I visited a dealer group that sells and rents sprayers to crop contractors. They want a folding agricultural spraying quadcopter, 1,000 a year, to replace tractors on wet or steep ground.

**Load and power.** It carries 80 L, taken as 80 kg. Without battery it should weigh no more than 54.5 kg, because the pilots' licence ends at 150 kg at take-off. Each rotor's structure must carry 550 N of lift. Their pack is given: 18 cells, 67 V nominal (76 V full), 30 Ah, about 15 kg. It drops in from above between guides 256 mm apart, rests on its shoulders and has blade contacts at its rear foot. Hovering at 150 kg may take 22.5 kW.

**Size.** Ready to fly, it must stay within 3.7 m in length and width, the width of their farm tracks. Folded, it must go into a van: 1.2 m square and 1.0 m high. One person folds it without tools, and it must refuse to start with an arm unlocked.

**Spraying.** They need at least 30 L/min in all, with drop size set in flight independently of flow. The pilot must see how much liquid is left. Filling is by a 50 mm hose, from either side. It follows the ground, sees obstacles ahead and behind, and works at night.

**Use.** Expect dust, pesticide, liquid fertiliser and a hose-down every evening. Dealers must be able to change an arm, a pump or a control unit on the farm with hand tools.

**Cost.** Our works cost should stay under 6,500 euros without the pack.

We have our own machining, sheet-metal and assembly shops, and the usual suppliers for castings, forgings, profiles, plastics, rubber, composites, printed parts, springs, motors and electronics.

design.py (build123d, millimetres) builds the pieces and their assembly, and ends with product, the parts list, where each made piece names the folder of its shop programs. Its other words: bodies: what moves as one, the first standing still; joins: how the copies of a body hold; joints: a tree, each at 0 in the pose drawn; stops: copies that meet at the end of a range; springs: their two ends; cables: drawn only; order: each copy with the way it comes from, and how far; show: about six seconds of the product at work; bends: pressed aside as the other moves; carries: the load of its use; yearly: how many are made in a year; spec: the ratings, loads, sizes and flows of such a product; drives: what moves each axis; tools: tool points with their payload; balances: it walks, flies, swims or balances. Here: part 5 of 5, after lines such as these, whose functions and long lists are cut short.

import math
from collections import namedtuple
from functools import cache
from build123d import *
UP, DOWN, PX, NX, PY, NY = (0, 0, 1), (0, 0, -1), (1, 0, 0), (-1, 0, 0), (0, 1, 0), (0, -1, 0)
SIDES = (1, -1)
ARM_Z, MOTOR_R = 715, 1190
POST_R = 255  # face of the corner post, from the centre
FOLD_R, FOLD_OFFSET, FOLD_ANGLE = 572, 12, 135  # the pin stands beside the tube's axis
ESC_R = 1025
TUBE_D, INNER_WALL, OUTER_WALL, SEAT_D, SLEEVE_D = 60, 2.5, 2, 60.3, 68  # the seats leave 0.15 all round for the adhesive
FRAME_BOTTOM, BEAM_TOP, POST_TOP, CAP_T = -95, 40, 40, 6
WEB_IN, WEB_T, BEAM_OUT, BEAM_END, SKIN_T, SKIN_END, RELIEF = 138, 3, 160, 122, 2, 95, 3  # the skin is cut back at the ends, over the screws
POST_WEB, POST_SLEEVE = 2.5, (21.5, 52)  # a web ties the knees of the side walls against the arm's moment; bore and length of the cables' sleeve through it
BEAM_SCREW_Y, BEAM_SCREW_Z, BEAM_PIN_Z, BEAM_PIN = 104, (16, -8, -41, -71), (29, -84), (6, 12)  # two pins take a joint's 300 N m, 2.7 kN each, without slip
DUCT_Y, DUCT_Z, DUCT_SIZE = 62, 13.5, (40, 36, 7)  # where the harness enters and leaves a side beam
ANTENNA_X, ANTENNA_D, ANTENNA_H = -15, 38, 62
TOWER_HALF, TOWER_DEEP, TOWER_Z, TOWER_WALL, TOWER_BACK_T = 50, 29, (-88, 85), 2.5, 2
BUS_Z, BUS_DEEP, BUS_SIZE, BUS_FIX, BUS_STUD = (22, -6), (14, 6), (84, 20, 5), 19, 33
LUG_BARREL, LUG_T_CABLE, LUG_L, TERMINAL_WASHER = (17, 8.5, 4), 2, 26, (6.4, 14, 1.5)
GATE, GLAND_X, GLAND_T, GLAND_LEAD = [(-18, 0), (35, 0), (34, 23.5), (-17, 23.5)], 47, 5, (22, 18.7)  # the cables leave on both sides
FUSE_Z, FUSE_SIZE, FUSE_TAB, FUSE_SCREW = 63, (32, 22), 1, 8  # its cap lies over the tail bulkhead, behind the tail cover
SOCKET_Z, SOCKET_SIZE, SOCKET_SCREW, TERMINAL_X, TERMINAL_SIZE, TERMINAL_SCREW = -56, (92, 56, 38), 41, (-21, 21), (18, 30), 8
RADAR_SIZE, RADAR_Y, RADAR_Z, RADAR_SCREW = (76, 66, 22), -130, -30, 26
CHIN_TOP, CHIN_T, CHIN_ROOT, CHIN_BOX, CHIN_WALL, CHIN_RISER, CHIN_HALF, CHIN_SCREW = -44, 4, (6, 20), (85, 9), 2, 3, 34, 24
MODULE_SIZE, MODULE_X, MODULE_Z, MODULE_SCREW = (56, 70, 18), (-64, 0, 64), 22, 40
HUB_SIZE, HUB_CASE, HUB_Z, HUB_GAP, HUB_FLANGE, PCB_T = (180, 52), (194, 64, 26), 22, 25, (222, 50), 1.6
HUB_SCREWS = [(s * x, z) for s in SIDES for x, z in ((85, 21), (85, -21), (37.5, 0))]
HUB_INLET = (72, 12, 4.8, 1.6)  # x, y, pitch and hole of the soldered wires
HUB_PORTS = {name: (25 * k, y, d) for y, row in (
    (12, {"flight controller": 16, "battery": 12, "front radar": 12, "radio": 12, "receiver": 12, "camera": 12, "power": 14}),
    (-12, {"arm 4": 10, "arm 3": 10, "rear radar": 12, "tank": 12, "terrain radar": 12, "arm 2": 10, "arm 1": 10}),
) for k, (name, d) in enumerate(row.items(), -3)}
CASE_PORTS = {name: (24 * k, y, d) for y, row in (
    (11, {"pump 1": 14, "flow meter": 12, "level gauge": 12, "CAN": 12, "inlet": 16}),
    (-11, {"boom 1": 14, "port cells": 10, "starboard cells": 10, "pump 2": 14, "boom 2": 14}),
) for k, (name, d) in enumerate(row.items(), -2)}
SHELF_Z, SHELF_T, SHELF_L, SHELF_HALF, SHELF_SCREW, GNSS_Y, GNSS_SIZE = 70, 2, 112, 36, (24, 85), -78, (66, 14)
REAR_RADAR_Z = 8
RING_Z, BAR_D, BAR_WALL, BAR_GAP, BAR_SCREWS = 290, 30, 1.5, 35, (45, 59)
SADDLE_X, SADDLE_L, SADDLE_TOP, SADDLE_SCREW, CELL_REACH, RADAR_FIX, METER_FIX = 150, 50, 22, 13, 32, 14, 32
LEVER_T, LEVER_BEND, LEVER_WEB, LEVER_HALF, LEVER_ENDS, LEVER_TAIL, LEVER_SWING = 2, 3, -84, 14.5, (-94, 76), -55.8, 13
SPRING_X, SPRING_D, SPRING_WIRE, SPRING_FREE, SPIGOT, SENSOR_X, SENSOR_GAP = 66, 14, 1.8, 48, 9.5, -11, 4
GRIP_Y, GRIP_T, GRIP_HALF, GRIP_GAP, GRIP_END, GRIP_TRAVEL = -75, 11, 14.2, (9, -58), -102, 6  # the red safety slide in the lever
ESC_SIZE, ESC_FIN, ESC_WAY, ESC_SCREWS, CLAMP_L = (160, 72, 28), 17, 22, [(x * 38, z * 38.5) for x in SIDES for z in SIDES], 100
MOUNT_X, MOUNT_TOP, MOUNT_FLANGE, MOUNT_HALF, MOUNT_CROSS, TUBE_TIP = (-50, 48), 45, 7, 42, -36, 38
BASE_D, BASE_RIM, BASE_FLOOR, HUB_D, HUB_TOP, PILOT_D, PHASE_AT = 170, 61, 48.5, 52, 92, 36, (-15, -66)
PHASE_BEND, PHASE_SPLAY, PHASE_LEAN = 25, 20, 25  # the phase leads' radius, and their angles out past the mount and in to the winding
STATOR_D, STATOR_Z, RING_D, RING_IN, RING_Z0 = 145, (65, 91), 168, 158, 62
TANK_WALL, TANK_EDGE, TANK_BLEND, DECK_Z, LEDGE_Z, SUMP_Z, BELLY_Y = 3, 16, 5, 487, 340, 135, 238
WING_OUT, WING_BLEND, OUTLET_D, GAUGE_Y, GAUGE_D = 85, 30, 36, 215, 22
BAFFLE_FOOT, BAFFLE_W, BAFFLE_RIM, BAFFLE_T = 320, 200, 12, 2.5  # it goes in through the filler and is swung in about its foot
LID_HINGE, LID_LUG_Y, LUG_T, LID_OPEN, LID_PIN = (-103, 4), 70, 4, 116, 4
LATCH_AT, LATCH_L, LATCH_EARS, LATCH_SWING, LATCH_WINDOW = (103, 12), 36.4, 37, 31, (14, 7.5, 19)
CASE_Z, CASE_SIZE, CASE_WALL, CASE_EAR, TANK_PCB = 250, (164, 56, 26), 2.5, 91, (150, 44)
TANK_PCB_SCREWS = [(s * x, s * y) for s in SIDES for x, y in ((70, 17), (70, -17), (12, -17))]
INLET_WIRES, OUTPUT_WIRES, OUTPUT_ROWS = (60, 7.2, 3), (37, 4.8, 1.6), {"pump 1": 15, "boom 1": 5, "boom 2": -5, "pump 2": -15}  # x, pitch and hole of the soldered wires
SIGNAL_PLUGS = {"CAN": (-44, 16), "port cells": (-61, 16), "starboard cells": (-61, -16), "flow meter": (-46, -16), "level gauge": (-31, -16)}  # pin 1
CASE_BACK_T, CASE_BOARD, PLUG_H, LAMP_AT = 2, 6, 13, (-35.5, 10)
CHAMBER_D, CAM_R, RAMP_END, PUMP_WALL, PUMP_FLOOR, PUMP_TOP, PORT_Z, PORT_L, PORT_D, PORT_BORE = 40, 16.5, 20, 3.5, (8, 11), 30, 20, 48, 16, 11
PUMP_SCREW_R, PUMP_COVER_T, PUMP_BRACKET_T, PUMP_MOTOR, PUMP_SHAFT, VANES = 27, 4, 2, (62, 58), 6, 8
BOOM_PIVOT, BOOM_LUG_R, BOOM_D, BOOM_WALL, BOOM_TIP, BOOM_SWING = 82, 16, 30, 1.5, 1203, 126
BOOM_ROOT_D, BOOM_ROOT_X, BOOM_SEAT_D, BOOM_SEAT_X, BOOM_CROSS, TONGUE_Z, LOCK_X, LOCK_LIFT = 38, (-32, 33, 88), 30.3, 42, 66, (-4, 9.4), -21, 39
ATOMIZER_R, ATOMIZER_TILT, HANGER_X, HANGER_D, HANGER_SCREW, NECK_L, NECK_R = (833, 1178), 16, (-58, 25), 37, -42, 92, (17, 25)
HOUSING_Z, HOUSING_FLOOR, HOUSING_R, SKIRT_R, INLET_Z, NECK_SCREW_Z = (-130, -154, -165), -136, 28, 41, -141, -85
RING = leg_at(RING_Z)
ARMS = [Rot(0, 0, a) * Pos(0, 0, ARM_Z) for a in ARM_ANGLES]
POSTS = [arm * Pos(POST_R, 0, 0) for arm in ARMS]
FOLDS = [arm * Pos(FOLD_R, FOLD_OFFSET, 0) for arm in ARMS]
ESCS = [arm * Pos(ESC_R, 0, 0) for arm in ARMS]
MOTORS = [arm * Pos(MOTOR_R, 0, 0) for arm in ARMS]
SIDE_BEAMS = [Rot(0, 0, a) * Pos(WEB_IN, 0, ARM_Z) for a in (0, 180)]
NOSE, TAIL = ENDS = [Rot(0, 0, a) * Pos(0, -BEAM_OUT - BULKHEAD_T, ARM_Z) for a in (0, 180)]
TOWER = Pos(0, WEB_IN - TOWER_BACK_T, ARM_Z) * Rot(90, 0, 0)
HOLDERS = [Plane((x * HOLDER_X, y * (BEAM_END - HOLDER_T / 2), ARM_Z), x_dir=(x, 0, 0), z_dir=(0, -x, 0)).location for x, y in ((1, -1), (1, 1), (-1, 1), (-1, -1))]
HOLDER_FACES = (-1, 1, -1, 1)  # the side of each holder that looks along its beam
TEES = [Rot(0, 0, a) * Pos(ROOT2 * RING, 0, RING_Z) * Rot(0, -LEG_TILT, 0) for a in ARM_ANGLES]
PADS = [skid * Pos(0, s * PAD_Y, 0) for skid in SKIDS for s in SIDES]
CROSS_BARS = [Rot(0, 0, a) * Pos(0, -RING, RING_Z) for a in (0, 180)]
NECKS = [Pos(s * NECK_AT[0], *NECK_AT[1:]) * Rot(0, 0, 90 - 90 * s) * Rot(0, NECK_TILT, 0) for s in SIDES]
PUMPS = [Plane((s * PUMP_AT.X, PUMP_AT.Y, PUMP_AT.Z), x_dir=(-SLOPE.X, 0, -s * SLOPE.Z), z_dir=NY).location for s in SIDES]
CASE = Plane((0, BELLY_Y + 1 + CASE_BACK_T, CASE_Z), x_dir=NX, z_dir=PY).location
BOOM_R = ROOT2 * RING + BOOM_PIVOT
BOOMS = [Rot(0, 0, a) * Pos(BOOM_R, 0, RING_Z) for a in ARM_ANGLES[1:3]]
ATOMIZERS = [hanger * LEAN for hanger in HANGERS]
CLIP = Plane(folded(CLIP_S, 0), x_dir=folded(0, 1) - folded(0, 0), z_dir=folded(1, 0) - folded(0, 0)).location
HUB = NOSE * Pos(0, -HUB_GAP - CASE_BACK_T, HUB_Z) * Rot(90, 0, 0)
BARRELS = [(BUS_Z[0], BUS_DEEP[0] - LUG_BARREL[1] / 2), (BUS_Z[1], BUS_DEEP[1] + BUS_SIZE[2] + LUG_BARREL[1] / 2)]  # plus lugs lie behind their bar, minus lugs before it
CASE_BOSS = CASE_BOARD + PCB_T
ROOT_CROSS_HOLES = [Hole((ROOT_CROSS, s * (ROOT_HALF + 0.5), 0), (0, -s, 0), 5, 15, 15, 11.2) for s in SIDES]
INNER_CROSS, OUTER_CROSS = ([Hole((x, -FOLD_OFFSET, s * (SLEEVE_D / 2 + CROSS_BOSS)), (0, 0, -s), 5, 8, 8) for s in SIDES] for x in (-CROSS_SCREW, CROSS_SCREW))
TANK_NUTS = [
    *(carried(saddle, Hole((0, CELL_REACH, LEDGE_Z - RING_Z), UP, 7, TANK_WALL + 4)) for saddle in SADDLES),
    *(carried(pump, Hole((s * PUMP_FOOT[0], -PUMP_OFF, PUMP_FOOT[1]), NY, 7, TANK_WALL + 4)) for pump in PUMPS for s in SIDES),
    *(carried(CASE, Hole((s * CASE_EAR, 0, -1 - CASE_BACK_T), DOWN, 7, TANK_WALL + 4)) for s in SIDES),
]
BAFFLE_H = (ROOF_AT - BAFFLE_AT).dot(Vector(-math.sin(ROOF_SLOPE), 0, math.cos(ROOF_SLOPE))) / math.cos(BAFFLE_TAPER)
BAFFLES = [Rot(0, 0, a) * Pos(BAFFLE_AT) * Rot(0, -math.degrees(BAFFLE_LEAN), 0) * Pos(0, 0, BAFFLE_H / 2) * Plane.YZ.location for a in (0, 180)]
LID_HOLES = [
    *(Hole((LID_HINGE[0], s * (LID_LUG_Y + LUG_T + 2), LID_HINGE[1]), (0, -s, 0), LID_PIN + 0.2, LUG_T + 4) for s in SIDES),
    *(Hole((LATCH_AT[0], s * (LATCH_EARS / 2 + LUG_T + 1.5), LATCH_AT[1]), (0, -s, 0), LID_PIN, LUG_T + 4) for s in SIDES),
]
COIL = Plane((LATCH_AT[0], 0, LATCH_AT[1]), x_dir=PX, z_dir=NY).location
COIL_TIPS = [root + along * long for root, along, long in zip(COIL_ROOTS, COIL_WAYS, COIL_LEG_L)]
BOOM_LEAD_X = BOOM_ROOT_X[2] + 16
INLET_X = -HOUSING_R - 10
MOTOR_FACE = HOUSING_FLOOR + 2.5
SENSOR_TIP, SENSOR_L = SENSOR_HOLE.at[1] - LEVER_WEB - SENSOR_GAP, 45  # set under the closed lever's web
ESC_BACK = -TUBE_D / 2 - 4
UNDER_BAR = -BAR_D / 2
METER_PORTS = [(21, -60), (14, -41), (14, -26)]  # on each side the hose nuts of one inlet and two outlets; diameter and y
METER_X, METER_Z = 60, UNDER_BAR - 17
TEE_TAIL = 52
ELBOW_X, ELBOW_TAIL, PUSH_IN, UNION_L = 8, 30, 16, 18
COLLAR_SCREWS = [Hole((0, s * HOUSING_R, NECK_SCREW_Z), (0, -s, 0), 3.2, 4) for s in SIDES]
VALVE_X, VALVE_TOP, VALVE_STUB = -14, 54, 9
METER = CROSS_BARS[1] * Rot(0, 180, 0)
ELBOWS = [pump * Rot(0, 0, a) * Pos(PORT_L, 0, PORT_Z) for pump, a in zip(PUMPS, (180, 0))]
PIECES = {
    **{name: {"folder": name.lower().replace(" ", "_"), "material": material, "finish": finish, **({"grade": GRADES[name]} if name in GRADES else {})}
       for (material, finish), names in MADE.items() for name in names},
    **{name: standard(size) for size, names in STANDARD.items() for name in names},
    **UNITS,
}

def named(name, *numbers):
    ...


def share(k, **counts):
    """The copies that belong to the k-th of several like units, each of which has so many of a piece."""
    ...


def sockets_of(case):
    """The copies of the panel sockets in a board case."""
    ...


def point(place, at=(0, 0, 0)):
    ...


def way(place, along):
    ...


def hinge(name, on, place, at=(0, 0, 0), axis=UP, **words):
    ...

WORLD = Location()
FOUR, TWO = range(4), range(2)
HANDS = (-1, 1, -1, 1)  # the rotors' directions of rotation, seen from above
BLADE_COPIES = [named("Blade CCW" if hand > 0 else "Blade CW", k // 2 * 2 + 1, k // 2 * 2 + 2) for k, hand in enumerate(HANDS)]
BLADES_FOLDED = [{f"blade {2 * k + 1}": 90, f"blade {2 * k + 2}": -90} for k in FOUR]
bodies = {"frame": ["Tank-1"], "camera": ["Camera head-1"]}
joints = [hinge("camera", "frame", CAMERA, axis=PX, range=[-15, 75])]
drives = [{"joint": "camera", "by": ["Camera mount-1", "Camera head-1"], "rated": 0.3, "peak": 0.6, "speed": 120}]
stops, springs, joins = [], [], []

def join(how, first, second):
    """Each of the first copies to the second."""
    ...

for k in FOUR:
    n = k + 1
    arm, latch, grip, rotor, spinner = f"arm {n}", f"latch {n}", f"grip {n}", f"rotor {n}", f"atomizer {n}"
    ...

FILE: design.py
for k in TWO:
    n = k + 1
    boom, lock, pump, lid, latch = f"boom {n}", f"boom lock {n}", f"pump {n}", f"lid {n}", f"lid latch {n}"
    bodies[boom] = share(k, Boom_root=1, Boom=1, Boom_screw=1, Boom_plug=1, Boom_grommet=1, Hanger_left=2, Hanger_right=2, Hanger_screw=2, Hanger_nut=2, Atomizer_housing=2, Neck_screw=4,
                         Atomizer_motor=2, Atomizer_motor_screw=4, Inlet_valve=2)
    bodies[lock] = [f"Boom lock pin-{n}"]
    bodies[pump] = share(k, Pump_shaft=1, Impeller_hub=1, Impeller=1)
    bodies[lid] = share(k, Lid=1, Lid_gasket=1, Filler_cap=1, Strap_screw=1, Vent_valve=1, Latch_pin=1, Lid_spring=1)
    bodies[latch] = [f"Lid latch-{n}"]
    joints += [
        hinge(boom, "frame", BOOMS[k], range=[-BOOM_SWING, BOOM_SWING], after={lock: LOCK_LIFT}, holds_by=[f"Boom lock pin-{n}", f"Rear tee-{n}"]),
        {"name": lock, "type": "slide", "on": boom, "moves": lock, "at": point(BOOMS[k], (LOCK_X, 0, 0)), "axis": list(UP), "range": [0, LOCK_LIFT], "comes_out": True},
        *(hinge(f"atomizer {j + 1}", boom, ATOMIZERS[j], (0, 0, MOTOR_FACE)) for j in (2 * k, 2 * k + 1)),
        hinge(pump, "frame", PUMPS[k]),
        hinge(lid, "frame", NECKS[k], (LID_HINGE[0], 0, LID_HINGE[1]), NY, range=[0, LID_OPEN], after={latch: LATCH_SWING}, holds_by=[f"Lid latch-{n}", f"Filler collar-{n}"]),
        hinge(latch, lid, NECKS[k], (LATCH_AT[0], 0, LATCH_AT[1]), NY, range=[0, LATCH_SWING]),
    ]
    stops += [{"joint": lock, "at": 0, "between": [f"Boom lock pin-{n}", f"Boom root-{n}"]},
              *({"joint": boom, "at": s * BOOM_SWING, "between": [f"Boom root-{n}", f"Rear tee-{n}"]} for s in SIDES),
              {"joint": lid, "at": LID_OPEN, "between": [f"Lid-{n}", f"Blade holder-{2 * n}"]},
              *({"joint": latch, "at": at, "between": [f"Lid latch-{n}", f"Lid-{n}"]} for at in (0, LATCH_SWING))]
    springs.append({"copy": f"Lid spring-{n}", "from": [lid, point(NECKS[k] * COIL, COIL_TIPS[0])], "to": [latch, point(NECKS[k] * COIL, COIL_TIPS[1])]})
    drives.append({"joint": pump, "by": [f"Pump motor-{n}", f"Pump shaft-{n}"], "rated": 0.5, "peak": 1.2, "speed": 21600})
    join("glue", [*share(k, Leg_socket=2), f"Front tee-{n}", f"Rear tee-{n}"], f"Landing frame-{n}")
    join("glue", f"Boom-{n}", f"Boom root-{n}")
    join("press", share(k, Boom_plug=1, Boom_grommet=1), f"Boom-{n}")
    join("press", share(k, Duct_grommet=2), f"Side beam-{n}")
    join("press", named("Cable lug", n, n + 2), f"Tower gland-{n}")
    join("weld", share(k, Filler_collar=1, Baffle=1), "Tank-1")
    join("crimp", share(k, Rivet_nut=2), f"Tank rail-{n}")
    join("rests", f"Strainer-{n}", f"Filler collar-{n}")
    join("press", share(k, Lid_pin=2), f"Filler collar-{n}")
    join("press", share(k, Lid_gasket=1, Filler_cap=1, Vent_valve=1, Latch_pin=1), f"Lid-{n}")
    join("press", share(k, Shaft_seal=1, Hose_elbow=1, Hose_union=1), f"Pump body-{n}")  # the fittings grip by their collets
    join("overmould", f"Impeller-{n}", f"Impeller hub-{n}")

for k, (name, posts) in enumerate(zip(share(0, Side_beam=2, End_beam=2), ((2, 1), (4, 3), (1, 4), (3, 2)))):
    for pin, post in zip(share(k, Beam_pin=4), (post for post in posts for _ in BEAM_PIN_Z)):
        join("press", [name, f"Corner post-{post}"], pin)
join("glue", share(0, Tower_back=1, Tower_gland=2), "Socket tower-1")
join("press", "Contact cap-1", "Battery socket-1")
join("glue", "Front case back-1", "Front case-1")
join("snap", sockets_of(HUB), "Front case-1")
join("glue", "Case back-1", "Board case-1")
join("press", "Light pipe-1", "Board case-1")
join("weld", "Tank outlet-1", "Tank-1")
join("snap", "Level gauge-1", "Tank-1")
join("crimp", share(0, Rivet_nut=len(TANK_NUTS)), "Tank-1")
join("snap", sockets_of(CASE), "Board case-1")


# ---------------------------------------------------------------- order of assembly
def steps(place, *moves):
    """Each move: a copy, or copies, and for all but a first piece the way it comes from, in the place's coordinates, and how far."""
    return [{"put": [what] if isinstance(what, str) else what, **({"from": way(place, rest[0]), "travel": rest[1]} if rest else {})} for what, *rest in moves]


def group(name, *parts):
    return [{"group": name, "steps": [step for part in parts for step in part]}]


def into(names, holes, travel):
    """Moves that put each copy into its hole."""
    return [(name, -Vector(hole.along), travel) for name, hole in zip(names, holes)]


def tank_steps():
    order = steps(WORLD, ("Tank-1",), (share(0, Tank_rail=2), DOWN, 25), *into(share(0, Rivet_nut=len(TANK_NUTS)), TANK_NUTS, 20), ("Level gauge-1", UP, 275), ("Tank outlet-1", DOWN, 10), ("Outlet tee-1", DOWN, 25))
    for k, (neck, pump) in enumerate(zip(NECKS, PUMPS)):
        n = k + 1
        swing = {"at": point(BAFFLES[k], (0, -BAFFLE_H / 2, BAFFLE_RIM)), "axis": [0, SIDES[k], 0], "angle": 30}
        order += [{"put": [f"Baffle-{n}"], "turn": swing, "path": [[SIDES[k] * 30, 0, 8], [0, 0, 190]]}]
        order += steps(neck, (f"Filler collar-{n}", UP, 20), (f"Strainer-{n}", UP, 70))
        order += group(f"impeller {n}", steps(pump, (f"Impeller hub-{n}",), (f"Impeller-{n}", UP, 22)))
        order += group(f"pump head {n}", steps(pump, (f"Pump body-{n}",), (f"Shaft seal-{n}", DOWN, 12)), steps(ELBOWS[k], (f"Hose elbow-{n}", PX, 20), (f"Hose union-{n}", NX, 20)))
        order += group(f"pump {n}", steps(pump, (share(k, Pump_motor=1, Pump_shaft=1),), (f"Pump bracket-{n}", UP, 80), (f"@pump head {n}", UP, 35), (f"@impeller {n}", UP, 25),
                                          (f"Pump O-ring-{n}", UP, 10), (f"Pump cover-{n}", UP, 10), (share(k, Pump_screw=4), UP, 50)))
        order += steps(pump, (f"@pump {n}", PY, 30), (share(n, Tank_screw=2), PY, 15))
    order += group("board case", steps(CASE, ("Board case-1",), ([*sockets_of(CASE), "Light pipe-1"], UP, 18), ("Tank board-1", DOWN, 12),
                                       (share(0, Tank_board_screw=len(TANK_PCB_SCREWS)), DOWN, 15), ("Case back-1", DOWN, 10)))
    for k, (bar, sensor, place) in enumerate(zip(CROSS_BARS, ("Terrain radar-1", "Flow meter-1"), (CROSS_BARS[0], METER))):
        order += group(f"cross bar {k + 1}", steps(bar, (f"Cross bar-{k + 1}",), *((saddle, (s, 0, 0), 145) for saddle, s in zip(share(k, Tank_saddle=2), SIDES)),
                                                   (share(k, Load_cell=2), UP, 10), (share(k, Saddle_screw=4), UP, 65)),
                       steps(place, (sensor, DOWN, 10), (share(k, Sensor_screw=2), UP, 45)))
        order += steps(bar, (f"@cross bar {k + 1}", DOWN, 10), (share(k, Cell_screw=2), DOWN, 30))
    return order + steps(WORLD, ("@board case", DOWN, 70), (share(0, Tank_screw=2), PY, 15))


def landing_steps(k):
    """One side of the landing gear, brought to the tank from outside."""
    n, tees = k + 1, ["Front tee-1", "Rear tee-1", "Rear tee-2", "Front tee-2"]
    side = steps(WORLD, (f"Landing frame-{n}",))
    for j in (2 * k, 2 * k + 1):
        side += steps(TEES[j], (tees[j], UP, 420), (f"Leg screw-{j + 5}", NY, 50), (f"Leg socket-{j + 1}", UP, 55), (f"Leg screw-{j + 1}", NY, 50))
        side += steps(PADS[j], (f"Foot pad-{2 * j + 1}", PX, 25), (f"Foot pad-{2 * j + 2}", NX, 25), (share(j, Pad_screw=2), PX, 50), (share(j, Pad_nut=2), NX, 12))
    side += [{"put": [f"Side bar-{n}"], "path": [[0, 0, 10], [100 * SIDES[k], 0, 0]]}, *steps(WORLD, (share(k + 2, Bar_screw=4), UP, 45))]
    return group(f"landing side {n}", side) + steps(WORLD, (f"@landing side {n}", (SIDES[k], 0, 0), 320))


def frame_steps():
    washers, screws = share(0, Terminal_washer=9), share(0, Lug_screw=5)
    minus = steps(TOWER, ("Minus bar-1",), (share(1, Cable_lug=2), UP, 10), (washers[2:4], UP, 10), (screws[2:4], UP, 15))
    tower = steps(TOWER, ("Socket tower-1",), ("Battery socket-1", UP, 25), (share(0, Socket_screw=2), DOWN, 35), ("Plus bar-1", DOWN, 25), ("Fuse block-1", DOWN, 30),
                  (share(0, Fuse_screw=2), UP, 12), (share(0, Cable_lug=2), DOWN, 20), ("@minus bar", DOWN, 25), (share(0, Bus_screw=4), DOWN, 30),
                  (washers[:2] + washers[4:], DOWN, 20), (screws[:2] + screws[4:] + share(0, Terminal_screw=4), DOWN, 35),
                  *zip(share(0, Tower_gland=2), (PX, NX), (15, 15)), ("Tower back-1", DOWN, 10))
    frame = steps(WORLD, ("End beam-2",), ("@tower", NY, 10), (share(0, Tower_screw=4), NY, 15), (named("Corner post", 2, 3), UP, 140), (share(3, Beam_pin=4, Beam_screw=8), PY, 32))
    for k, place in enumerate(SIDE_BEAMS):
        frame += steps(place, (f"Side beam-{k + 1}", PX, 50), (share(k, Battery_guide=1, Duct_grommet=2), NX, 10), (share(k, Guide_screw=2), NX, 15),
                       (f"Corner post-{3 * k + 1}", UP, 140), (share(k, Beam_pin=4, Beam_screw=8), PX, 32))
    frame += steps(WORLD, ("End beam-1", NY, 50), (share(2, Beam_pin=4, Beam_screw=8), NY, 32))
    for k, (place, s) in enumerate(zip(HOLDERS, HOLDER_FACES)):
        frame += steps(POSTS[k], (f"Post grommet-{k + 1}", NX, POST_SLEEVE[1] + 9))
        frame += steps(place, *((copy, (0, 0, s), 22) for copy in share(k, Blade_holder=1, Holder_screw=2, Blade_keeper=1, Keeper_screw=1)))
    return [*group("minus bar", minus), *group("tower", tower), *group("frame", frame),
            *steps(WORLD, ("@frame", UP, 20), (share(0, Post_cap=4), UP, 10), (share(0, Tie_bolt=16), UP, 155), (share(0, RTK_antenna=2, Radio_antenna=2), UP, 12), ("Contact cap-1", UP, 130))]


def avionics_steps():
    return [
        *group("tail", steps(TAIL, ("Tail bulkhead-1",), ("Radar-2", NY, 10), (share(1, Radar_screw=2), PY, 12))),
        *steps(TAIL, ("@tail", NY, 15), (share(1, Bulkhead_screw=4), NY, 15), ("Tail cover-1", NY, 110), (share(1, Cover_screw=4), NY, 10)),
        *group("receiver", steps(NOSE, ("Receiver shelf-1",), ("Satellite receiver-1", UP, 10), (share(0, Receiver_screw=2), DOWN, 10))),
        *group("chin", steps(NOSE, ("Chin bracket-1",), ("Radar-1", NY, 10), (share(0, Radar_screw=2), PY, 12), (["Camera mount-1", "Camera head-1"], DOWN, 20),
                             (share(0, Camera_screw=2), UP, 12))),
        *group("front case", steps(HUB, ("Front case-1",), (sockets_of(HUB), UP, 18), ("Front board-1", DOWN, 12), (share(0, Front_board_screw=len(HUB_SCREWS)), DOWN, 15),
                                   ("Front case back-1", DOWN, 10))),
        *steps(NOSE, ("Nose bulkhead-1", NY, 30), (share(0, Bulkhead_screw=4), NY, 15), (["Flight controller-1", "Radio module-1", "Power module-1"], NY, 10),
               (share(0, Module_screw=6), NY, 10), (share(0, Standoff=4), NY, 10), ("@front case", NY, 10), (share(0, Front_case_screw=4), NY, 15),
               ("@receiver", NY, 10), (share(0, Shelf_screw=2), NY, 10), ("Nose cover-1", NY, 120), (share(0, Cover_screw=4), NY, 10),
               ("@chin", NY, 70), (share(0, Chin_screw=2), PY, 35)),
    ]

def arm_steps(k):
    n, arm = k + 1, ARMS[k]
    lower, upper = (named("Bearing outer ring", j) + named("Bearing inner ring", j) for j in (2 * k + 1, 2 * k + 2))
    return [
        *group(f"rotor {n}", steps(arm, (f"Motor shaft-{n}",), (f"Rotor bell-{n}", UP, 25), (f"Shaft washer-{n}", UP, 5), (f"Shaft screw-{n}", UP, 20),
                                   (f"Magnet ring-{n}", DOWN, 50), (f"Cooling cover-{n}", UP, 25))),
        *group(f"motor {n}", steps(arm, (f"Motor base-{n}",), (f"Grommet-{n}", UP, 20), (upper, DOWN, 50), (share(k, Bearing_spacer=1, Shaft_spacer=1), DOWN, 40), (lower, DOWN, 25),
                                   (f"Motor seal-{n}", UP, 15), (f"Stator-{n}", UP, 35), (f"@rotor {n}", UP, 50), (f"Shaft circlip-{n}", DOWN, 10), (f"Bearing cover-{n}", DOWN, 12))),
        *group(f"outer arm {n}", steps(arm, (f"Outer tube-{n}",), (f"Hinge outer-{n}", NX, 80), *into(share(k + 4, Tube_screw=2), OUTER_CROSS, 12), (f"Motor mount-{n}", PX, 95),
                                       (f"Mount screw-{n}", DOWN, 85), (f"Status lamp-{n}", PX, 15), (f"Speed controller-{n}", NY, 35), (f"Controller saddle-{n}", PY, 35),
                                       (share(k, Controller_screw=4), PY, 15), (f"@motor {n}", UP, 10), (share(k, Motor_screw=4), DOWN, 25)),
               [{"put": [f"Blade strap-{n}"], "in_place": "wound"}]),
        *group(f"lever {n}", steps(arm, (f"Latch lever-{n}",), (f"Spring rivet-{n}", PY, 10))),
        *group(f"arm {n}", steps(arm, (f"Inner tube-{n}",), (f"Hinge inner-{n}", PX, 70), *into(share(k, Tube_screw=2), INNER_CROSS, 12),
                                 *zip(share(k, Hinge_bush=2), (UP, DOWN), (15, 15)), (f"Latch dowel-{n}", UP, 60), (f"Lock sensor-{n}", NY, 50), (f"Sensor nut-{n}", PY, 70)),
               steps(FOLDS[k] * CLIP, (f"Stowage clip-{n}", UP, 10), (share(k, Clip_screw=2), UP, 30)),
               steps(arm, (f"@outer arm {n}", PX, 100), *zip(share(k, Hinge_pin=2), (UP, DOWN), (40, 40)), (share(k, Pin_clip=2), PY, 40),
                     (f"Latch spring-{n}", NY, 10), (f"@lever {n}", NY, 30), (f"Latch dowel-{n + 4}", UP, 70),
                     (f"Latch grip-{n}", NX, 75), (f"Grip spring-{n}", NX, 45), (share(k, Grip_pin=2), UP, 40))),
        *steps(arm, (f"Root socket-{n}", PX, 10), (share(k, Root_screw=4), PX, 70), (f"@arm {n}", PX, 80), *into(share(k, Root_pin_screw=2), ROOT_CROSS_HOLES, 20)),
    ]


def spray_steps(k):
    n, order = k + 1, []
    boom = steps(BOOMS[k], (f"Boom-{n}",), (f"Boom root-{n}", NX, 50), (f"Boom screw-{n}", UP, 45), (f"Boom plug-{n}", PX, 15), (f"Boom grommet-{n}", DOWN, 8))
    for j in (2 * k, 2 * k + 1):
        m = j + 1
        order += group(f"atomizer {m}", steps(ATOMIZERS[j], (f"Atomizer housing-{m}",), (share(j, Atomizer_motor=1, Atomizer_shaft=1), UP, 45), (share(j, Atomizer_motor_screw=2), DOWN, 35),
                                              (f"Inlet valve-{m}", NX, 12), (f"Spray disc-{m}", DOWN, 20), (f"Disc screw-{m}", DOWN, 10)))
        boom += steps(BOOMS[k], (f"Hanger left-{m}", PY, 20), (f"Hanger right-{m}", NY, 20), (f"Hanger screw-{m}", PY, 50), (f"Hanger nut-{m}", NY, 10))
        boom += steps(ATOMIZERS[j], (f"@atomizer {m}", DOWN, 20), *into(share(j, Neck_screw=2), COLLAR_SCREWS, 10))
    return [
        *order, *group(f"boom {n}", boom),
        *steps(WORLD, (f"Boom washer-{2 * n - 1}", UP, 10), (f"@boom {n}", UP, 10), (f"Boom washer-{2 * n}", UP, 10), (f"Boom spring washer-{n}", UP, 10),
               (f"Boom pivot-{n}", UP, 40), (f"Boom lock pin-{n}", UP, 40)),
        *group(f"lid {n}", steps(NECKS[k], (f"Lid-{n}",), (share(k, Lid_gasket=1, Vent_valve=1), DOWN, 25), (f"Filler cap-{n}", UP, 25), (f"Strap screw-{n}", UP, 12))),
        *steps(NECKS[k], (f"@lid {n}", UP, 30), *into(share(k, Lid_pin=2), LID_HOLES, 15), (f"Lid spring-{n}", PX, 15), (f"Lid latch-{n}", PX, 20), (f"Latch pin-{n}", PY, 50)),
    ]


def propeller_steps(k):
    n, washers = k + 1, share(k, Blade_washer=4)
    return [*group(f"propeller {n}", steps(WORLD, (f"Lower clamp-{n}",), (share(k, Pivot_sleeve=2), UP, 20), (washers[1::2], UP, 20), (BLADE_COPIES[k], UP, 30),
                                           (washers[::2], UP, 10), (f"Upper clamp-{n}", UP, 10), (share(k, Pivot_bolt=2), UP, 45))),
            *steps(WORLD, (f"@propeller {n}", UP, 15), (share(k, Propeller_screw=4), UP, 55))]


order = [*tank_steps(), *landing_steps(0), *landing_steps(1), *steps(WORLD, (share(0, Bar_screw=8), UP, 45)), *frame_steps(), *avionics_steps(),
         *(step for k in FOUR for step in arm_steps(k)), *spray_steps(0), *spray_steps(1), *(step for k in FOUR for step in propeller_steps(k))]


# ---------------------------------------------------------------- cables and hoses
def via(place, *stations, body="frame", side=1):
    """Points of a cable's way; a station of six numbers gives its direction too. side = -1 mirrors them in x."""
    flip = lambda v: (side * v[0], v[1], v[2])
    return [(body, Vector(point(place, flip(s))), way(place, flip(s[3:])) if s[3:] else None) for s in stations]


def cable(d, *runs, finish="black rubber"):
    stations = [station for run in runs for station in run]
    legs = [(b[1] - a[1]).normalized() for a, b in zip(stations, stations[1:])]
    tangents = [(a + b).normalized() for a, b in zip([legs[0], *legs], [*legs, legs[-1]])]
    return {"d": d, "finish": finish, "through": [[body, list(at), along or [round(v, 4) for v in tangent]] for (body, at, along), tangent in zip(stations, tangents)]}


def backward(run):
    return [(body, at, along and [-v for v in along]) for body, at, along in reversed(run)]


BAY, POWER = Pos(0, 0, ARM_Z), "#d2232a rubber"
ARM_SIDES = (1, 1, -1, -1)
WAY_Z, LANE = -36.5, 4.4  # the leads lie side by side in the nose bulkhead's way
MODULE_FOOT = MODULE_Z - MODULE_SIZE[1] / 2
DUCT_X, DUCT_POWER, DUCT_SIGNAL, DUCT_COAX, DUCT_SPARE = WEB_IN + 11.5, (25.8, 18.5), 12.7, 9.1, (5.5, 1.2)  # they lie over one another in a side beam


def through_hinge(k, y, z):
    """From the inner tube over the fold's axis to the speed controller."""
    return [*via(ARMS[k], (FOLD_R - 55, y, z, *PX)),
            *via(ARMS[k], (FOLD_R + 55, y, z, *PX), (ESC_R - 60, y, z, *PX), (ESC_R - y / 2, -TUBE_D / 2, z, *NY), body=f"arm {k + 1}")]


def along_arm(k, y, z):
    return via(ARMS[k], (POST_R - 82, y, z, *PX), (POST_R + 60, y, z, *PX)) + through_hinge(k, y, z)


def from_plug(name):
    """Off a plug of the front case."""
    x, y, _ = HUB_PORTS[name]
    return via(HUB, *((x, y, HUB_CASE[2] + PLUG_H + out, *UP) for out in (0, 8)))


def into_bay(lane):
    return via(NOSE, (lane * LANE, -4, WAY_Z, *PY), (lane * LANE, 26, WAY_Z, *PY))


def board_to_bay(name, lane):
    x, y, _ = HUB_PORTS[name]
    return from_plug(name) + via(NOSE, ((x + lane * LANE) / 2, -92 - y / 2, y - 2, *DOWN), (lane * LANE, -56, WAY_Z + 2)) + into_bay(lane)


def module_to_bay(x, y, lane):
    return via(NOSE, (x, y, MODULE_FOOT, *DOWN), ((x + lane * LANE) / 2, y - 12, -28)) + into_bay(lane)


def along_side(side, z):
    """Aft through a side beam."""
    return via(BAY, (112, -92, z), (WEB_IN, -DUCT_Y, z), (DUCT_X, -30, z, *PY), (DUCT_X, 30, z, *PY), (WEB_IN, DUCT_Y, z), (112, 92, z), side=side)


def tank_plug(name):
    x, y, _ = CASE_PORTS[name]
    return via(CASE, *((x, y, CASE_SIZE[2] + PLUG_H + out, *UP) for out in (0, 19)))


def socket_tails():
    """From the back of each panel socket to its place on the board."""
    tank = [*(("inlet", (INLET_WIRES[0], s * INLET_WIRES[1] / 2)) for s in SIDES), *((name, (OUTPUT_WIRES[0], y)) for name, y in OUTPUT_ROWS.items()), *SIGNAL_PLUGS.items()]
    front = [(name, HUB_INLET[:2] if name == "power" else port[:2]) for name, port in HUB_PORTS.items()]
    for case, top, ports, ends in ((CASE, CASE_SIZE[2], CASE_PORTS, tank), (HUB, HUB_CASE[2], HUB_PORTS, front)):
        for name, (x, y) in ends:
            u, v, _ = ports[name]
            over = [((u + x) / 2, (v + y) / 4, top - 10)] * (case is CASE)
            yield cable(2.5, via(case, (u, v, top - 6, *DOWN), *over, (x, y, CASE_BOSS, *DOWN)))


def over_tank_tail(x):
    return via(WORLD, (x, 290, DECK_Z + 8), (x, 352, 468), (x, 366, 410, *DOWN), (x, 360, 310), (0.8 * x, 335, 262))


def arm_cables(k):
    side, front, arm = ARM_SIDES[k], k in (0, 3), f"arm {k + 1}"
    for (high, deep), lane, z in zip(BARRELS, DUCT_POWER, (4, -4)):
        lug_end = via(TOWER, (BUS_STUD + LUG_L, high + (4.2 if front else -4.2), deep, *PX), side=side)
        run = via(BAY, (86, 115, (high + lane) / 2 + 3), side=side) + backward(along_side(side, lane)) if front else via(BAY, (84, 119, (high + z) / 2 - 3), (104, 113, z), side=side)
        yield cable(7, lug_end, run, along_arm(k, 5.5, z), finish=POWER)
    to_post = via(BAY, (80, -112, -22), (104, -110, -2), side=side) if front else via(BAY, (70, -112, -20), side=side) + along_side(side, DUCT_SIGNAL)
    yield cable(4, board_to_bay(arm, side * (4 if front else 3)), to_post, along_arm(k, -7, 0))
    yield cable(3, via(FOLDS[k], (SENSOR_X, LEVER_WEB + SENSOR_GAP + SENSOR_L, 0, *PY), (SENSOR_X + 10, -19, -5)), through_hinge(k, -7, -5)[1:])
    yield cable(3, via(ESCS[k], (5.5, -TUBE_D / 2, 4, *PY), (30, -10, 4, *PX), body=arm), via(MOTORS[k], (MOUNT_X[1] - 9, -10, 4, *PX), body=arm))
    splay, lean = Vector(PX).rotate(Axis.Z, -PHASE_SPLAY), Vector(UP).rotate(Axis.X, -PHASE_LEAN)
    for z, (x, y) in zip((20, 0, -20), ((-4.2, 0), (2.1, 3.6), (2.1, -3.6))):
        x, y = PHASE_AT[0] + x, PHASE_AT[1] + y
        bend = [(*(Vector(x, y, z) - splay * PHASE_BEND), *splay), (x, y, z + PHASE_BEND, *UP)]
        yield cable(7, via(ESCS[k], (ESC_SIZE[0] / 2 + 10, ESC_BACK - ESC_SIZE[2] / 2, z, *PX), body=arm),
                    via(MOTORS[k], *bend, (x, y, BASE_FLOOR + 2, *UP), (x, y + 3, STATOR_Z[0] - 1, *lean), body=arm))
    to_way = via(BAY, (90, -114, -8), side=side) if front else via(BAY, (60, -108, -22), side=side) + along_side(side, DUCT_COAX)
    yield cable(2.5, module_to_bay(side * (18 if front else 11), -9, side * (2 if front else 1)), to_way,
                via(POSTS[k], (-82, -3, 8, *PX), (ANTENNA_X - 20, -3, 8, *PX), (ANTENNA_X, 0, POST_TOP + CAP_T - 9, *UP)))


def nose_cables():
    for name, x in (("flight controller", MODULE_X[0] - 20), ("radio", 23), ("power", MODULE_X[2] + 20)):
        yield cable(6 if name == "flight controller" else 4, from_plug(name), via(NOSE, (x, -98, 6, *DOWN), (x, -60, -26, *PY), (x, -26, -30), (x, -9, MODULE_FOOT, *UP)))
    yield cable(3, from_plug("receiver"), via(NOSE, (40, -90, 48), (50, -86, 70), (GNSS_SIZE[0] / 2 - 1, GNSS_Y, SHELF_Z + 5, *NX)))
    yield cable(3.5, from_plug("front radar"), via(NOSE, (0, RADAR_Y, RADAR_Z + 22, *NY)))
    to_camera = lambda side: via(NOSE, (44, -108, -14), (37.5, -124, -38, *DOWN), (34, -121, -53), (20, -114, CHIN_TOP - CHIN_T - 3.5, *NX), side=side)
    yield cable(3, from_plug("camera"), to_camera(1))
    yield cable(3, via(NOSE, (-24, -9, MODULE_FOOT, *DOWN), (-36, -30, -27), (-42, -75, -16)), to_camera(-1))  # video
    to_duct = lambda x, side: via(BAY, (x, -116, -28), side=side)
    yield cable(3.5, board_to_bay("rear radar", -6), to_duct(80, -1), along_side(-1, DUCT_SPARE[1]), via(BAY, (84, 112, -34), (69, WEB_IN, WAY_Z - 3, *PY), side=-1),
                via(TAIL, (40, 14, WAY_Z - 2), (24, -4, WAY_Z, *NY), (22, -13, REAR_RADAR_Z - RADAR_SIZE[1] / 2, *UP)))
    yield cable(3.5, board_to_bay("battery", -7), to_duct(86, -1), along_side(-1, DUCT_SPARE[0]), via(BAY, (84, 102, -36), side=-1),
                via(TOWER, (-SOCKET_SIZE[0] / 2, SOCKET_Z, TOWER_DEEP + 6, *PX)))
    yield cable(3.5, board_to_bay("terrain radar", -5), via(WORLD, (-40, -118, 650), (-70, -135, 606), (-165, -200, 560), (-222, -262, 450), (-238, -312, 340), (-190, -318, 262), (-110, -300, 226)),
                via(CROSS_BARS[0], (-42, 0, UNDER_BAR - 7, *PX)))
    from_fuse = [(FUSE_SIZE[0] / 2, FUSE_Z, 20, *PX), (29, 48, 23, *NY), (37, 27, 23), (GLAND_X + 2, *GLAND_LEAD, *PX), (72, 16, 24)]
    from_minus = [(BUS_STUD + LUG_L, BARRELS[1][0], BARRELS[1][1] + 3, *PX), (74, -4, 25)]  # crimped in with the arms' cables
    for start, duct, lane, aside in zip((from_fuse, from_minus), DUCT_SPARE, (6, 5), (10.5, 5.5)):
        yield cable(4, via(TOWER, *start), backward(along_side(1, duct)), to_duct(70 + aside, 1), backward(module_to_bay(MODULE_X[2] - 24 + aside, -9, lane)), finish=POWER)
        yield cable(4, via(TOWER, *start, side=-1), via(BAY, (-80 - aside, 112, -30), (-80 - aside, 122, -108)), over_tank_tail(-82 - aside), backward(tank_plug("inlet")), finish=POWER)
    yield cable(3.5, board_to_bay("tank", 0), via(WORLD, (-10, -128, 650), (-80, -138, 596), (-160, -150, DECK_Z + 14), (-165, -60, DECK_Z + 5, *PY), (-165, 130, DECK_Z + 5, *PY)),
                over_tank_tail(-80), backward(tank_plug("CAN")))


def tank_cables(k):
    side, boom, place = SIDES[k], f"boom {k + 1}", BOOMS[k]
    plugs = (boom, f"pump {k + 1}", ("port cells", "starboard cells")[k])
    yield cable(20, via(WORLD, (TEE_TAIL, 0, SUMP_Z - 47, *PX), side=side), via(ELBOWS[k], (-UNION_L - 2 * PORT_L, 0, 0, *PX)))
    inlet, *outlets = (RING - y for _, y in METER_PORTS)
    meter_z = RING_Z - METER_Z
    yield cable(16, via(ELBOWS[k], (ELBOW_X, 0, -ELBOW_TAIL, *DOWN)),
                via(WORLD, (250, 170, 256), (236, 280, 238), (205, 326, 262), (160, 346, 303), (110, inlet, meter_z - 1), (METER_X, inlet, meter_z, *NX), side=side))
    for j, y in enumerate(outlets):
        beside, at = side * (26 + 11 * (1 - j)), ATOMIZER_R[j] - BOOM_R
        past = [(ATOMIZER_R[0] - BOOM_R + x, side * 27, -22, *PX) for x in (-110, 40)] * j
        yield cable(10, via(WORLD, (METER_X, y, meter_z, *PX), (220, y + 2, meter_z, *PX), side=side),
                    via(place, (10, beside - side * 8, 24), (110, beside, -14), *past, (at - 130, 0, -21, *PX), body=boom),
                    via(ATOMIZERS[2 * k + j], (INLET_X + VALVE_X, 0, INLET_Z + VALVE_TOP, *DOWN), body=boom))
    inner, outer = (r - BOOM_R + 4 for r in ATOMIZER_R)
    motor = lambda j, y: via(ATOMIZERS[2 * k + j], (0, y, -NECK_L, *DOWN), body=boom)
    yield cable(5, tank_plug(plugs[0]), via(WORLD, (130, 330, 225), (280, 345, 235), side=side),
                via(place, (BOOM_LEAD_X - 30, 0, -48), (BOOM_LEAD_X, 0, -14, *UP), (BOOM_LEAD_X + 24, 0, 2, *PX), (inner - 24, 0, -6, *PX), (inner - 1, -2.7, -15), body=boom), motor(0, -3))
    yield cable(5, backward(motor(0, 3)), via(place, (inner + 1, 2.7, -15), (inner + 24, 0, -6, *PX), (outer - 24, 0, -6, *PX), (outer, 0, -15), body=boom), motor(1, 0))
    yield cable(5, tank_plug(plugs[1]), via(WORLD, (90, 310, 215), (175, 240, 190), side=side), via(PUMPS[k], (0, 0, -PUMP_BRACKET_T - PUMP_MOTOR[1], *UP)))
    cell_x, cell_z = SADDLE_X + 22, RING_Z + SADDLE_TOP + 7
    yield cable(3, tank_plug(plugs[2]), via(WORLD, (60, 308, 200), (150, 275, 215), (200, 258, 290), (190, 276, cell_z - 3), (cell_x, RING - 6, cell_z, *NX), side=side))
    yield cable(3, via(WORLD, (cell_x, RING + 4, cell_z, *PX), (225, 262, 312), (275, 180, 268), (RING, 0, 271, *NY), (268, -170, 255), (225, -240, 215), (200, -262, 280),
                       (192, -278, cell_z - 3), (cell_x, -RING, cell_z, *NX), side=side))


# Supply rails
# 67 V (76 V full): the 18-cell pack, which switches itself and is out of its bay, feeds the blade socket, whose posts are screwed to the bus bars;
#   342 A in hover while spraying, 617 A peak. The pack has its own fuse, cell protection and thermistors, and reports charge, current and faults by CAN.
#   Each speed controller takes 79 A (147 A peak) on a pair of 16 mm2 cables, and drives its motor sensorless, with 163 A in hover, on three 16 mm2 leads; there is no brake.
#   The tank board takes 25 A from the 30 A fuse on a pair of 4 mm2 wires, and hands it, fused, to two pump motors (3 A each) and two pairs of atomizer motors (4.5 A each).
#   It makes its own 12 V and 3.3 V, feeds and reads the flow meter, the level gauge and the two pairs of load cells, and stops a pump that runs dry.
#   The power module takes 1.6 A from the 3 A fuse on a pair of 1.5 mm2 wires.
# 12 V, 8 A: from the power module to the front board, which hands it, fused, to the flight controller, radio module, satellite receiver,
#   three radars, camera unit and the four speed controllers; each of these feeds its status lamp and reads its fold's lock sensor.
# Signals: each speed controller has its own PWM and feedback wires to the flight controller; radio module and receiver have serial lines.
#   One CAN line runs from the pack to the tank board and one from the rear to the terrain radar; each is terminated at both ends and passes the flight controller.
#   The camera's video goes on a lead of its own to the radio module.
#   Four coaxial leads join antennas and radio module.
# There is no stop button: the remote control disarms the drives, and an open fold forbids arming.
cables = [
    *(c for k in FOUR for c in arm_cables(k)), *nose_cables(), *tank_cables(0), *tank_cables(1), *socket_tails(),
    cable(3.5, tank_plug("flow meter"), via(WORLD, (14, 350, 272), (0, 384, 300), (0, RING + 73, RING_Z - METER_Z, *NY))),
    cable(3, tank_plug("level gauge"), backward(over_tank_tail(-74)), via(WORLD, (0, GAUGE_Y + 22, DECK_Z + 7, *NY))),
]

FREED = {**{name: a for pair in BLADES_FOLDED for name, a in pair.items()}, **{f"grip {k + 1}": GRIP_TRAVEL for k in FOUR}, **{f"boom lock {k + 1}": LOCK_LIFT for k in TWO}}
LIFTED = {f"latch {k + 1}": LEVER_SWING for k in FOUR}
LET_GO = {f"{name} {k + 1}": 0 for name in ("latch", "grip") for k in FOUR}
FOLDED = {**{f"arm {k + 1}": FOLD_ANGLE for k in FOUR}, **{f"boom {k + 1}": -SIDES[k] * BOOM_SWING for k in TWO}}
WORKING = {**{f"rotor {k + 1}": 1080 * HANDS[k] for k in FOUR}, **{f"atomizer {k + 1}": 2160 for k in FOUR}, "pump 1": 1440, "pump 2": -1440}
product = {
    "name": "Folding 80 L spraying quadcopter",
    "yearly": 1000,
    "pieces": PIECES,
    "bodies": bodies,
    "joins": joins,
    "joints": joints,
    "stops": stops,
    "springs": springs,
    "bends": [[f"Impeller-{k + 1}", f"Pump body-{k + 1}"] for k in TWO],
    "drives": drives,
    "tools": [{"on": "Tank-1", "at": [0, 0, LEDGE_Z], "payload_kg": 80}],
    "balances": True,
    "carries": [{"on": ["Tank-1"], "newtons": 785}],
    "cables": cables,
    "order": order,
    "show": [
        {"move": {"lid latch 1": LATCH_SWING}, "seconds": 0.2},
        {"move": {"lid 1": 100}, "seconds": 0.5},
        {"move": {"lid 1": 0}, "seconds": 0.5},
        {"move": {"lid latch 1": 0}, "seconds": 0.2},
        {"move": {**WORKING, "camera": 60}, "seconds": 3, "steady": True},
        {"move": {**FREED, "camera": 0}, "seconds": 0.7},
        {"move": LIFTED, "seconds": 0.2},
        {"move": {name: angle / 3 for name, angle in FOLDED.items()}, "seconds": 0.5},
        {"move": {**FOLDED, **LET_GO}, "seconds": 1},
    ],
    "spec": {
        "grams": 54500,
        "volts": 67,
        "watts": 22500,
        "loads": [{"on": f"Motor mount-{k + 1}", "newtons": 550, "way": list(UP), "at": point(MOTORS[k], (0, 0, MOUNT_TOP))} for k in FOUR],
        "flows": [{"of": "water", "bar": 0.1, "in": [0, 0, SUMP_Z + 20], "out": [TEE_TAIL - 4, 0, SUMP_Z - 47], "bore": 10}],
    },
}
